**Hand-set tensioner pulley for a timing belt**

**Who needs it**
- Builders of small car engines, and the garages that renew the belt.
- It takes up the slack in the toothed belt by pressing on its flat back. It is set once, locked, and renewed with the belt.

**Fits the engine (fixed)**
- Two M8 tapped holes, A and B, 57.5 mm apart. The face at B stands 3 mm higher than the face at A. Bolts are tightened to at least 20 N m.
- At mid-setting the roller's axis lies 52.5 mm from A and 50 mm from B. The belt bears on the side away from the bolts.
- Belt: 19 mm wide, its centre 22.3 mm above face A.
- The engine's own spring pushes the unit toward the belt with 100 N, 29 mm above face A. Its line of push passes 36 mm from A, outside the pair of holes.

**Targets**
- Roller travel: at least 11 mm, with a socket of 18 mm outside diameter able to reach both bolts throughout.
- Peak belt load on the roller: 500 N. The setting must not slip.
- Belt speed: up to 20 m/s.
- Life: one belt interval, 120,000 km or 3,000 hours, without lubrication.
- Belt back bent round no less than 50 mm diameter.
- The belt must not run off toward the engine, and must slip on from the front.
- Height above face A: at most 40 mm, under the belt cover.
- Mass: at most 0.45 kg.
- Environment: −30 to 120 °C, belt dust.
- Delivered as one unit with no loose pieces.

**Making it**
- 200,000 a year.
- The maker is a sheet-metal press shop. Its forming tools do not hold a bearing fit.

---

**What the belt and the fitter ask**

I size for the full 500 N peak on the roller. The spring gives 100 N, but a fitter will also push where it bears, so I allow 150 N there. At 20 m/s a 60 mm roller turns at 20 / (π × 0.06) = 106 rev/s, about 6,370 rpm. In 3,000 hours that is 1,150 million turns.

**Moving the roller and locking it**

1. **A plate that swings about bolt A and is locked by bolt B in a curved slot.**
   - An eccentric hub on a fixed plate needs 5.5 mm of offset for 11 mm of travel. With half of an 8.5 mm bolt hole that makes 9.75 mm, more than the 8.5 mm radius inside a 17 mm bearing. It also adds a third bolt.
   - A plate sliding on two straight slots would be twisted by the spring, which pushes outside both bolts.
   - The swing needs only the two bolts that are there.

2. **The slot is centred on the pivot at 57.5 mm radius.**
   - It is 10 mm wide and spans 20° between end centres. The pivot hole is 9.5 mm.
   - Not all of the slot is usable. Measured about the pivot, the bolt can stand from 119° to 133°. Beyond that an 18 mm socket meets the roller's flange.
   - Those 14° move the roller 52.5 × 0.244 = 12.8 mm.

3. **Friction holds the setting.**
   - At 20 N m an M8 bolt clamps with about 20 / (0.2 × 0.008) = 12,500 N.
   - With friction of 0.12 on the engine face, bolt B alone resists 1,500 N × 57.5 mm = 86 N m.
   - The belt can turn the plate with at most 500 N × 52.5 mm = 26 N m.

**Getting the roller out to the belt plane**

4. **One 4 mm plate of S235 steel, with a 3 mm joggle at the root of the pivot lobe.** The joggle lets the plate sit flat on both engine faces.

5. **The spring tab is an arm of the same plate, bent up 90°.**
   - It is 10 mm wide and reaches 31 mm above the plate's underside.
   - A 150 N push, 24 mm above the arm's mid-plane, gives 3,600 N mm on a section modulus of 26.7 mm³, or 135 MPa in the flat arm. The curve raises this about 1.3 times, to 175 MPa, inside the bend.
   - A 3 mm plate would see 245 MPa, above its 235 MPa yield. This settles the thickness.

6. **A one-piece stud carries the bearing.**
   - Its 9 mm collar puts the middle of the bearing 19.0 mm above the plate's underside. The belt's centre is at 19.3 mm, so the belt's radial load hardly tips the bearing.
   - The belt does tip the stud on the plate: 500 N × 15.3 mm = 7.65 N m. About the edge of the 23 mm collar this pulls some 690 N on the tail, or 10 MPa in its wall.

**A roller that weighs little and grips a bearing**

7. **Bearing 6203, 17 × 40 × 12 mm, sealed on both sides.**
   - Even at a constant 500 N its rating life is (9,600 / 500)³ = 7,080 million turns, so fatigue does not decide the size.
   - I choose this size for its grease: it holds more than the next smaller one, and grease life is still to be tested.
   - The seals are hydrogenated nitrile (HNBR), which stands about 150 °C in steady running. Plain nitrile stands only about 100 °C, 20 °C short of the brief. The grease is made for steady running at 120 °C. Both raise the bearing's price.

8. **The wheel is a single pressing of 1.8 mm deep-drawing steel (DC04), folded back on itself.**
   - An outer tube carries the belt and an inner tube holds the bearing.
   - A solid ring from 40 to 60 mm, 21 mm long, weighs 0.26 kg before it has a flange. The pressing weighs about 0.13 kg. The solid one would take the unit past 0.45 kg.

9. **The belt face is 60 mm across.** This leaves 6.7 mm between the two tubes for the drawing tool. At the permitted 50 mm only 1.7 mm would remain round the same bearing.

10. **The straight face is 21 mm wide, with one 69.5 mm flange on the engine side.** The belt has 1 mm to spare on each side and slips on from the front. A larger flange would take the socket's room, which is down to 0.35 mm at the end of travel.

11. **The outer ring is tight and the inner ring is not.**
    - The outer ring turns under a load of fixed direction, so it would creep in a loose seat. The seat is 39.941 to 39.966 mm, which is 0.023 to 0.059 mm tight.
    - The inner ring stands still, so the stud is ground to g6, from 0.002 mm tight to 0.017 mm loose, and its collar and head clamp the ring.
    - A tight fit on both rings would use up the bearing's play. I order C5 play, 0.025 to 0.045 mm. The wheel takes up to 0.021 and the stud up to 0.002, which leaves 0.002 mm at worst, before riveting and with both rings equally warm.

**Making the pieces**

- **Bracket:** progressive die from coil, then countersunk, tumbled and zinc plated. This asks for one thickness, rounded corners and bends of at least one thickness inside. The bends here are 4 mm.
- **Wheel:** blanked, drawn, reverse-drawn, pierced and trimmed. The press leaves 0.3 mm of stock in the seat, which is then bored, leaving a 1.5 mm wall. The size is gauged over the zinc.
- **Stud:** cold headed from C10C wire and plated, then the journal and shoulder are ground. The steel stays soft so that both ends can be riveted.
- **Bought:** the bearing, complete with grease and seals. Bolts, spring and belt belong to the engine.

**Closing it without loose pieces**

1. Put the stud's tail through the bracket. Back the collar and flare the tail into the countersink. It ends 0.3 mm inside the underside, clear of the engine.
2. Press the bearing into the wheel from the front, down to the lip, pushing on the outer ring only.
3. Push wheel and bearing onto the stud, flange toward the plate, pushing on the inner ring.
4. Back the plate under the collar and rivet the stud's plain end into a 23 mm head over the inner ring.
5. Check height, runout and free turning.

**Check against the brief**

| Target | Verdict |
|---|---|
| Engine holes, belt plane, spring | Met: 57.5 mm slot radius, 3 mm joggle, belt face centred at 22.3 mm; roller 52.5 mm from A and 50 mm from B at mid-setting; the tab takes the spring 29 mm above face A, 36 mm from A |
| Travel 11 mm with socket access | Met: 12.8 mm; at A the socket clears the flange by 8.75 mm |
| 500 N peak | To be tested: I estimate 170 MPa at the worst place in the plate, against 235 MPa yield |
| Setting does not slip | Met: 86 N m against 26 N m |
| 20 m/s | To be tested for seal heating |
| 3,000 hours | Bearing fatigue met: 7,080 million turns against 1,150 million. Fatigue of the wheel, which flexes at every turn, and of the plate is still to be worked out; grease life to be tested |
| Belt bend 50 mm | Met: 60 mm |
| Belt kept on, fitted from front | Met by estimate: one flange, engine side; the wheel's grip on the bearing is to be tested |
| Height 40 mm | Met: 35.5 mm, at the front of the wheel |
| Mass 0.45 kg | Met: 0.38 kg |
| −30 to 120 °C, dust | To be tested: the HNBR seals stand about 150 °C, 30 °C above the target, and the grease is made for steady running at 120 °C. Before release the bearing must be tested in heat, cold and belt dust |
| One unit | Met: riveted |
| 200,000 a year | To be tested: die and header work suit it, but the boring and grinding rates are not yet proven |

**Weak spots**

- The roller stands out from the plate, so belt load bends the plate and tilts the wheel. The tilt must be measured.
- The last 7° of the slot are of no use for clamping. The fitter must park the roller short of the slot's end.
- The belt pushes the flange toward the engine, and only the force fit resists that. I estimate about 1,290 N of grip at the loosest fit, against a side thrust of about 150 N. The grip is to be tested.
- Riveting the head may swell the journal and take up the last of the bearing's play. So may an inner ring that runs warmer than the outer. Both must be worked out against the 0.002 mm left, and the fits eased if they exceed it. First samples must be checked for free turning.
- The wheel clears the plate by 1.6 mm and the tab's bend by 1.2 mm, so a bent bracket can rub. This stays open: the gap left under 500 N must be worked out before release, and the plate stiffened if the wheel can touch.

design.py (build123d, millimetres) builds the pieces and their assembly, and ends with product, the parts list, where each made piece names the folder of its shop programs. Its other words: bodies: what moves as one, the first standing still; joins: how the copies of a body hold; joints: a tree, each at 0 in the pose drawn; order: each copy with the way it comes from, and how far; show: about six seconds of the product at work; stands: false if it is held, hung or bolted down; mounted: what a wall, door or bench holds; set: formed after fitting; part_of: the larger machine; carries: the load of its use; yearly: how many are made in a year; spec: the ratings, loads, sizes and flows of such a product; tolerances: datums, sizes and fits that matter, by piece.

FILE: design.py
"""Timing belt tensioner: a pressed steel wheel on a sealed ball bearing, riveted to a slotted bracket."""
from math import cos, radians, sin, tan

from build123d import *


# Bearing 6203-2RS, ISO 15; of its C5 play, 0.025 to 0.045, the fit in the wheel takes 0.008 to 0.021
BORE, BEARING_D, BEARING_W, BEARING_EDGE = 17, 40, 12, 0.6
INNER_RING_D, RING_GAP = 23, 0.25  # balls, cage and the seals' steel cores are left undrawn
SEAL_D, SEAL_T, SEAL_SUNK = 36.5, 1.2, 0.3
SEAL_FACE_D, SEAL_GROOVE = (25.5, 35), 0.4

# Wheel: z = 0 on the lip that seats the bearing
WHEEL_T, WHEEL_TOP = 1.8, 19.5
BELT_D, BELT_W = 60, 21
FOLD_R, MOUTH_R, ROOT_R = 2.7, 5, 1  # the fold keeps half a thickness inside
FLANGE_D, FLANGE_SLOPE = 69.5, 6
SEAT_D, SEAT_R = BEARING_D - 0.034, 0.5  # S7, ISO 286: 0.023 to 0.059 tight on the 6203 outer ring
SEAT_BAND = [-0.025, 0]  # gauged over the zinc
SEAT_STOCK = 0.3
LIP_D, LIP_R = 34, 1

# Bracket: origin on its underside at the stud, +x toward the pivot
PLATE_T, EDGE_R, POSE = 4, 0.4, -50
PIVOT, PIVOT_D, LOBE_R = 52.5, 9.5, 14  # clears the engine's M8 pivot bolt
SHOULDER_X, SHOULDER_Y = 51, 21
SLOT_R, SLOT_W, SLOT_FROM, SLOT_SWING = 57.5, 10, 120, 20  # about the pivot, for the engine's M8 clamp bolt
# The bolt is set between 119 and 133 degrees, where an 18 mm socket clears the wheel.
# Both walls of the slot run on at full width to the flange, at 140 degrees
RIM_R, RIM_FROM, RIM_TO = 68, 91.5, 139  # the ear's edge, also about the pivot
EAR_R, BACK_R = 11, 25
WAIST_X, WAIST_Y, WAIST_R = 31, 39, 15
CORNER_R, NOTCH_R = 2, 3
JOG, JOG_X, JOG_ANGLE, JOG_R = 3, 33.5, 25, 4
ARM_ANGLE, ARM_Y = -30, -15
TAB_W, TAB_X, TAB_H, TAB_R = 10, 37, 31, 4  # the engine's spring bears on the tab
HUB_R, HUB_X, HUB_Y, ARM_X = 18, -16.5, -21, 20  # outline under the wheel
RIVET_D, SINK_D = 12.2, 16.5

# Stud: z = 0 at the bracket's underside. One riveted end draws its collar onto the bracket, the other the inner ring onto the collar
HEAD_D, HEAD_H, HEAD_R = 23, 2.5, 1
DISH_D, DISH_H = 17, 0.3
JOURNAL_D, NECK_R = BORE - 0.01, 0.5  # g6 in the 6203 bore: the inner ring stands still under its load
COLLAR_D, COLLAR_H, COLLAR_R, RELIEF_R = 23, 9, 0.4, 0.4
CUP_D, CUP_Z, FLARE = 8, 3, 1.2  # the hollow tail is flared into the countersink; its hollow takes up the plate's tolerance
TAIL_SUNK = 0.3  # the tail stays clear of the engine

BEARING_Z = PLATE_T + COLLAR_H
HEAD_Z = BEARING_Z + BEARING_W
SINK_H = (SINK_D - RIVET_D) / 2
JOG_SLOPE = (JOG - (2 * JOG_R + PLATE_T) * (1 - cos(radians(JOG_ANGLE)))) / sin(radians(JOG_ANGLE))
JOG_END = JOG_X + (2 * JOG_R + PLATE_T) * sin(radians(JOG_ANGLE)) + JOG_SLOPE * cos(radians(JOG_ANGLE))
TAB_ROOT = TAB_X - TAB_R
BELT_Z = JOG + BEARING_Z + WHEEL_TOP - FOLD_R - BELT_W / 2


def polar(r, angle, x=0):
    return Vector(x + r * cos(radians(angle)), r * sin(radians(angle)))


def on_arm(x, y):
    return Vector(x, y).rotate(Axis.Z, ARM_ANGLE)


def round_corners(sketch, *corners):
    for point, radius in corners:
        fillet(sketch.vertices().sort_by_distance(Vector(point))[0], radius)


def plate_outline():
    """The flat part of the bracket under the wheel, with the slotted ear and the root of the arm."""
    arm_y = ARM_Y + TAB_W
    notch = on_arm((LOBE_R + arm_y * cos(radians(ARM_ANGLE))) / sin(radians(-ARM_ANGLE)), arm_y)
    hub, ear, back = on_arm(HUB_X, HUB_Y), polar(RIM_R, RIM_FROM, PIVOT), polar(RIM_R, RIM_TO, PIVOT)
    nook, waist = (WAIST_X, SHOULDER_Y), (WAIST_X, WAIST_Y)
    with BuildSketch() as plate:
        with BuildLine():
            Polyline(back, hub, on_arm(ARM_X, ARM_Y), on_arm(TAB_ROOT, ARM_Y), on_arm(TAB_ROOT, arm_y), notch,
                     (JOG_X, -LOBE_R), (JOG_X, SHOULDER_Y), nook, waist, ear)
            RadiusArc(ear, back, -RIM_R)
        make_face()
        round_corners(plate, (hub, HUB_R), (on_arm(ARM_X, ARM_Y), NOTCH_R), (notch, NOTCH_R), (nook, CORNER_R),
                      (waist, WAIST_R), (ear, EAR_R), (back, BACK_R))
    return plate.sketch


def lobe_outline():
    """The pivot lobe beyond the joggle, with its shoulder."""
    with BuildSketch() as lobe:
        with BuildLine():
            nose = CenterArc((PIVOT, 0), LOBE_R, -90, 180)
            Polyline(nose @ 1, (SHOULDER_X, SHOULDER_Y), (JOG_END, SHOULDER_Y), (JOG_END, -LOBE_R), (PIVOT, -LOBE_R))
        make_face()
        round_corners(lobe, ((SHOULDER_X, SHOULDER_Y), CORNER_R), (nose @ 1, CORNER_R))
    return lobe.sketch


def slot_outline():
    with BuildSketch() as slot:
        with BuildLine():
            path = CenterArc((PIVOT, 0), SLOT_R, SLOT_FROM, SLOT_SWING)
        SlotArc(path, SLOT_W)
    return slot.sketch


def make_bracket():
    with BuildPart() as bracket:
        extrude(plate_outline(), PLATE_T, dir=(0, 0, 1))
        # joggle down to the pivot lobe
        with BuildSketch(Plane.XZ.offset(LOBE_R)):
            with BuildLine():
                crest = JernArc((JOG_X, PLATE_T / 2), (1, 0), JOG_R + PLATE_T / 2, -JOG_ANGLE)
                slope = PolarLine(crest @ 1, JOG_SLOPE, -JOG_ANGLE)
                JernArc(slope @ 1, slope % 1, JOG_R + PLATE_T / 2, JOG_ANGLE)
            trace(line_width=PLATE_T)
        extrude(amount=LOBE_R + SHOULDER_Y, dir=(0, 1, 0))
        extrude(Pos(Z=-JOG) * lobe_outline(), PLATE_T, dir=(0, 0, 1))
        # spring tab
        side = Plane(on_arm(0, ARM_Y), x_dir=on_arm(1, 0), z_dir=on_arm(0, -1))
        with BuildSketch(side):
            with BuildLine():
                bend = JernArc((TAB_ROOT, PLATE_T / 2), (1, 0), TAB_R + PLATE_T / 2, 90)
                Line(bend @ 1, (TAB_X + PLATE_T / 2, TAB_H))
            trace(line_width=PLATE_T)
        extrude(amount=TAB_W, dir=on_arm(0, 1))
        fillet(bracket.edges().group_by(Axis.Z)[-1].sort_by(SortBy.LENGTH)[:2], CORNER_R)
        # rounded edge, from the tab's outer face along the underside
        fillet(bracket.edges().group_by(Axis.Z)[-1].sort_by_distance((0, 0, 0))[-1], EDGE_R)
        # bolt holes, and the rivet hole sunk from below
        extrude(slot_outline(), PLATE_T, both=True, mode=Mode.SUBTRACT)
        with Locations((PIVOT, 0)):
            Hole(PIVOT_D / 2)
        with Locations(Plane.XY.rotated((180, 0, 0))):
            CounterSinkHole(RIVET_D / 2, SINK_D / 2, counter_sink_angle=90)
    return bracket.part


def wheel_section(start_r, end_r):
    """The sheet as pressed: lip, inner tube, web, belt face and flange."""
    tube_r, belt_r = SEAT_D / 2 - SEAT_STOCK, BELT_D / 2
    root_z = WHEEL_TOP - FOLD_R - BELT_W - ROOT_R * tan(radians(45 - FLANGE_SLOPE / 2))
    with BuildSketch() as section:
        with BuildLine():
            FilletPolyline((start_r, SEAT_STOCK), (tube_r, SEAT_STOCK), (tube_r, WHEEL_TOP), (belt_r, WHEEL_TOP), (belt_r, root_z),
                           (end_r, root_z - (end_r - belt_r) * tan(radians(FLANGE_SLOPE))), radius=[LIP_R, MOUTH_R, FOLD_R, ROOT_R])
            offset(amount=WHEEL_T, side=Side.RIGHT)
        make_face()
    return Plane.XZ * section.sketch


def make_wheel():
    with BuildPart() as wheel:
        revolve(wheel_section(LIP_D / 2, FLANGE_D / 2 + WHEEL_T))
        Cylinder(FLANGE_D / 2, 4 * WHEEL_TOP, mode=Mode.INTERSECT)
        # bearing seat
        with BuildSketch(Plane.XZ) as seat:
            Rectangle(SEAT_D / 2, WHEEL_TOP, align=Align.MIN)
            round_corners(seat, ((SEAT_D / 2, 0), SEAT_R))
        revolve(mode=Mode.SUBTRACT)
    return wheel.part


def stud_section(tail, head, stock=0):
    """Half the stud: the given tail, then collar and journal with any grinding stock, then the given head."""
    collar_r, journal_r, shoulder_z = COLLAR_D / 2, JOURNAL_D / 2 + stock, BEARING_Z + stock
    with BuildSketch() as half:
        Polygon((0, CUP_Z), (CUP_D / 2, CUP_Z), *tail, (collar_r, PLATE_T), (collar_r, shoulder_z), (journal_r, shoulder_z),
                (journal_r, HEAD_Z), *head, align=None)
        round_corners(half, ((CUP_D / 2, CUP_Z), NECK_R), ((collar_r, PLATE_T), COLLAR_R), ((collar_r, shoulder_z), COLLAR_R),
                      ((journal_r, shoulder_z), NECK_R))
        with Locations(Vector(tail[-1]) + (RELIEF_R, 0)):
            Circle(RELIEF_R, mode=Mode.SUBTRACT)
    return half.sketch


def make_stud():
    top = HEAD_Z + HEAD_H
    tail = [(CUP_D / 2, TAIL_SUNK + FLARE), (CUP_D / 2 + FLARE, TAIL_SUNK), (SINK_D / 2 - TAIL_SUNK, TAIL_SUNK),
            (RIVET_D / 2, SINK_H), (RIVET_D / 2, PLATE_T)]
    head = [(HEAD_D / 2, HEAD_Z), (HEAD_D / 2, top), (DISH_D / 2 + DISH_H, top), (DISH_D / 2, top - DISH_H), (0, top - DISH_H)]
    with BuildPart() as stud:
        with BuildSketch(Plane.XZ) as half:
            add(stud_section(tail, head))
            round_corners(half, (head[0], HEAD_R), (head[1], HEAD_R), ((JOURNAL_D / 2, HEAD_Z), BEARING_EDGE))
        revolve()
    return stud.part


def make_inner_ring():
    with BuildPart() as ring:
        with BuildSketch():
            Circle(INNER_RING_D / 2)
            Circle(BORE / 2, mode=Mode.SUBTRACT)
        extrude(amount=BEARING_W)
        fillet(ring.edges().filter_by(GeomType.CIRCLE).sort_by(SortBy.RADIUS)[:2], BEARING_EDGE)
    return ring.part


def make_outer_ring():
    with BuildPart() as ring:
        with BuildSketch():
            Circle(BEARING_D / 2)
            Circle(INNER_RING_D / 2 + RING_GAP, mode=Mode.SUBTRACT)
        extrude(amount=BEARING_W)
        fillet(ring.edges().filter_by(GeomType.CIRCLE).sort_by(SortBy.RADIUS)[-2:], BEARING_EDGE)
        with Locations((0, 0, 0), (0, 0, BEARING_W)):
            Cylinder(SEAL_D / 2, 2 * (SEAL_T + SEAL_SUNK), mode=Mode.SUBTRACT)
    return ring.part


def make_seal():
    with BuildPart() as seal:
        with BuildSketch():
            Circle(SEAL_D / 2)
            Circle(INNER_RING_D / 2, mode=Mode.SUBTRACT)
        extrude(amount=SEAL_T)
        with BuildSketch(Plane.XZ):
            with Locations([(d / 2, SEAL_T) for d in SEAL_FACE_D]):
                Circle(SEAL_GROOVE)
        revolve(mode=Mode.SUBTRACT)
    return seal.part


if __name__ == "__main__":
    bearing_z = JOG + BEARING_Z
    seal = make_seal()
    assembly = Compound(children=[
        Location((0, 0, JOG), (0, 0, POSE)) * make_bracket(),  # Bracket-1
        Location((0, 0, JOG)) * make_stud(),  # Stud-1
        Location((0, 0, bearing_z)) * make_wheel(),  # Wheel-1
        Location((0, 0, bearing_z)) * make_inner_ring(),  # Bearing inner ring-1
        Location((0, 0, bearing_z)) * make_outer_ring(),  # Bearing outer ring-1
        Location((0, 0, bearing_z + BEARING_W - SEAL_SUNK - SEAL_T)) * seal,  # Bearing seal-1
        Location((0, 0, bearing_z + SEAL_SUNK + SEAL_T), (180, 0, 0)) * seal,  # Bearing seal-2
    ])

BEARING = "sealed ball bearing 6203-2RS C5, 17 x 40 x 12, HNBR seals, grease for steady running at 120 C"
DULL_ZINC = "#959193 zinc steel"
BELT_LOAD = 500  # newtons at the peak, on the side away from the bolts
TAB_LOAD = 150  # newtons: a thumb near the tip; the engine's spring gives about 100
TAB_AT = on_arm(TAB_X, ARM_Y + TAB_W / 2).rotate(Axis.Z, POSE) + (0, 0, JOG + TAB_H - TAB_W / 2)
SEAT_AT, WEB_AT = [SEAT_D / 2, 0, BEARING_W / 2], [BELT_D / 2 - FOLD_R - 1, 0, WHEEL_TOP]
product = {
    "name": "Timing belt tensioner pulley",
    "yearly": 200000,
    "pieces": {
        "Bracket": {"folder": "bracket", "material": "mild steel S235", "finish": DULL_ZINC},
        "Wheel": {"folder": "wheel", "material": "steel DC04", "finish": DULL_ZINC},
        "Stud": {"folder": "stud", "material": "cold-heading steel C10C", "finish": DULL_ZINC, "set": True},
        "Bearing inner ring": {"bought": BEARING, "material": "bearing steel 100Cr6", "finish": "steel", "grams": 17},
        "Bearing outer ring": {"bought": BEARING, "material": "bearing steel 100Cr6", "finish": "steel", "grams": 45},
        "Bearing seal": {"bought": BEARING, "material": "rubber HNBR", "finish": "black rubber", "grams": 1.5},
    },
    "tolerances": {"Wheel": {"datums": [SEAT_AT, WEB_AT], "features": [{"at": SEAT_AT, "size": SEAT_BAND}]}},
    "bodies": {
        "bracket": ["Bracket-1", "Stud-1", "Bearing inner ring-1"],
        "wheel": ["Wheel-1", "Bearing outer ring-1", "Bearing seal-1", "Bearing seal-2"],
    },
    "joins": [
        ["Bearing outer ring-1", "Wheel-1", "press"],
        ["Stud-1", "Bearing inner ring-1", "stake"],
        ["Stud-1", "Bracket-1", "stake"],
    ],
    "joints": [{"name": "spin", "type": "hinge", "on": "bracket", "moves": "wheel", "at": [0, 0, JOG + BEARING_Z], "axis": [0, 0, 1]}],
    "order": [
        {"put": ["Bracket-1"]},
        {"put": ["Stud-1"], "from": [0, 0, 1], "travel": 30},
        {"group": "pulley", "steps": [
            {"put": ["Wheel-1"]},
            {"put": ["Bearing inner ring-1", "Bearing outer ring-1", "Bearing seal-1", "Bearing seal-2"], "from": [0, 0, 1], "travel": 25},
        ]},
        {"put": ["@pulley"], "from": [0, 0, 1], "travel": 35},
    ],
    "show": [{"move": {"spin": 1440}, "seconds": 6, "steady": True}],
    "stands": False,
    "mounted": ["Bracket-1"],
    "part_of": "car engine",
    "carries": [{"on": ["Wheel-1"], "newtons": BELT_LOAD, "way": [1, 0, 0]}],
    "spec": {"loads": [
        {"on": "Wheel-1", "newtons": BELT_LOAD, "way": [1, 0, 0], "at": [-BELT_D / 2, 0, BELT_Z]},
        {"on": "Bracket-1", "newtons": TAB_LOAD, "way": list(polar(1, POSE + ARM_ANGLE)), "at": list(TAB_AT)},
    ]},
}
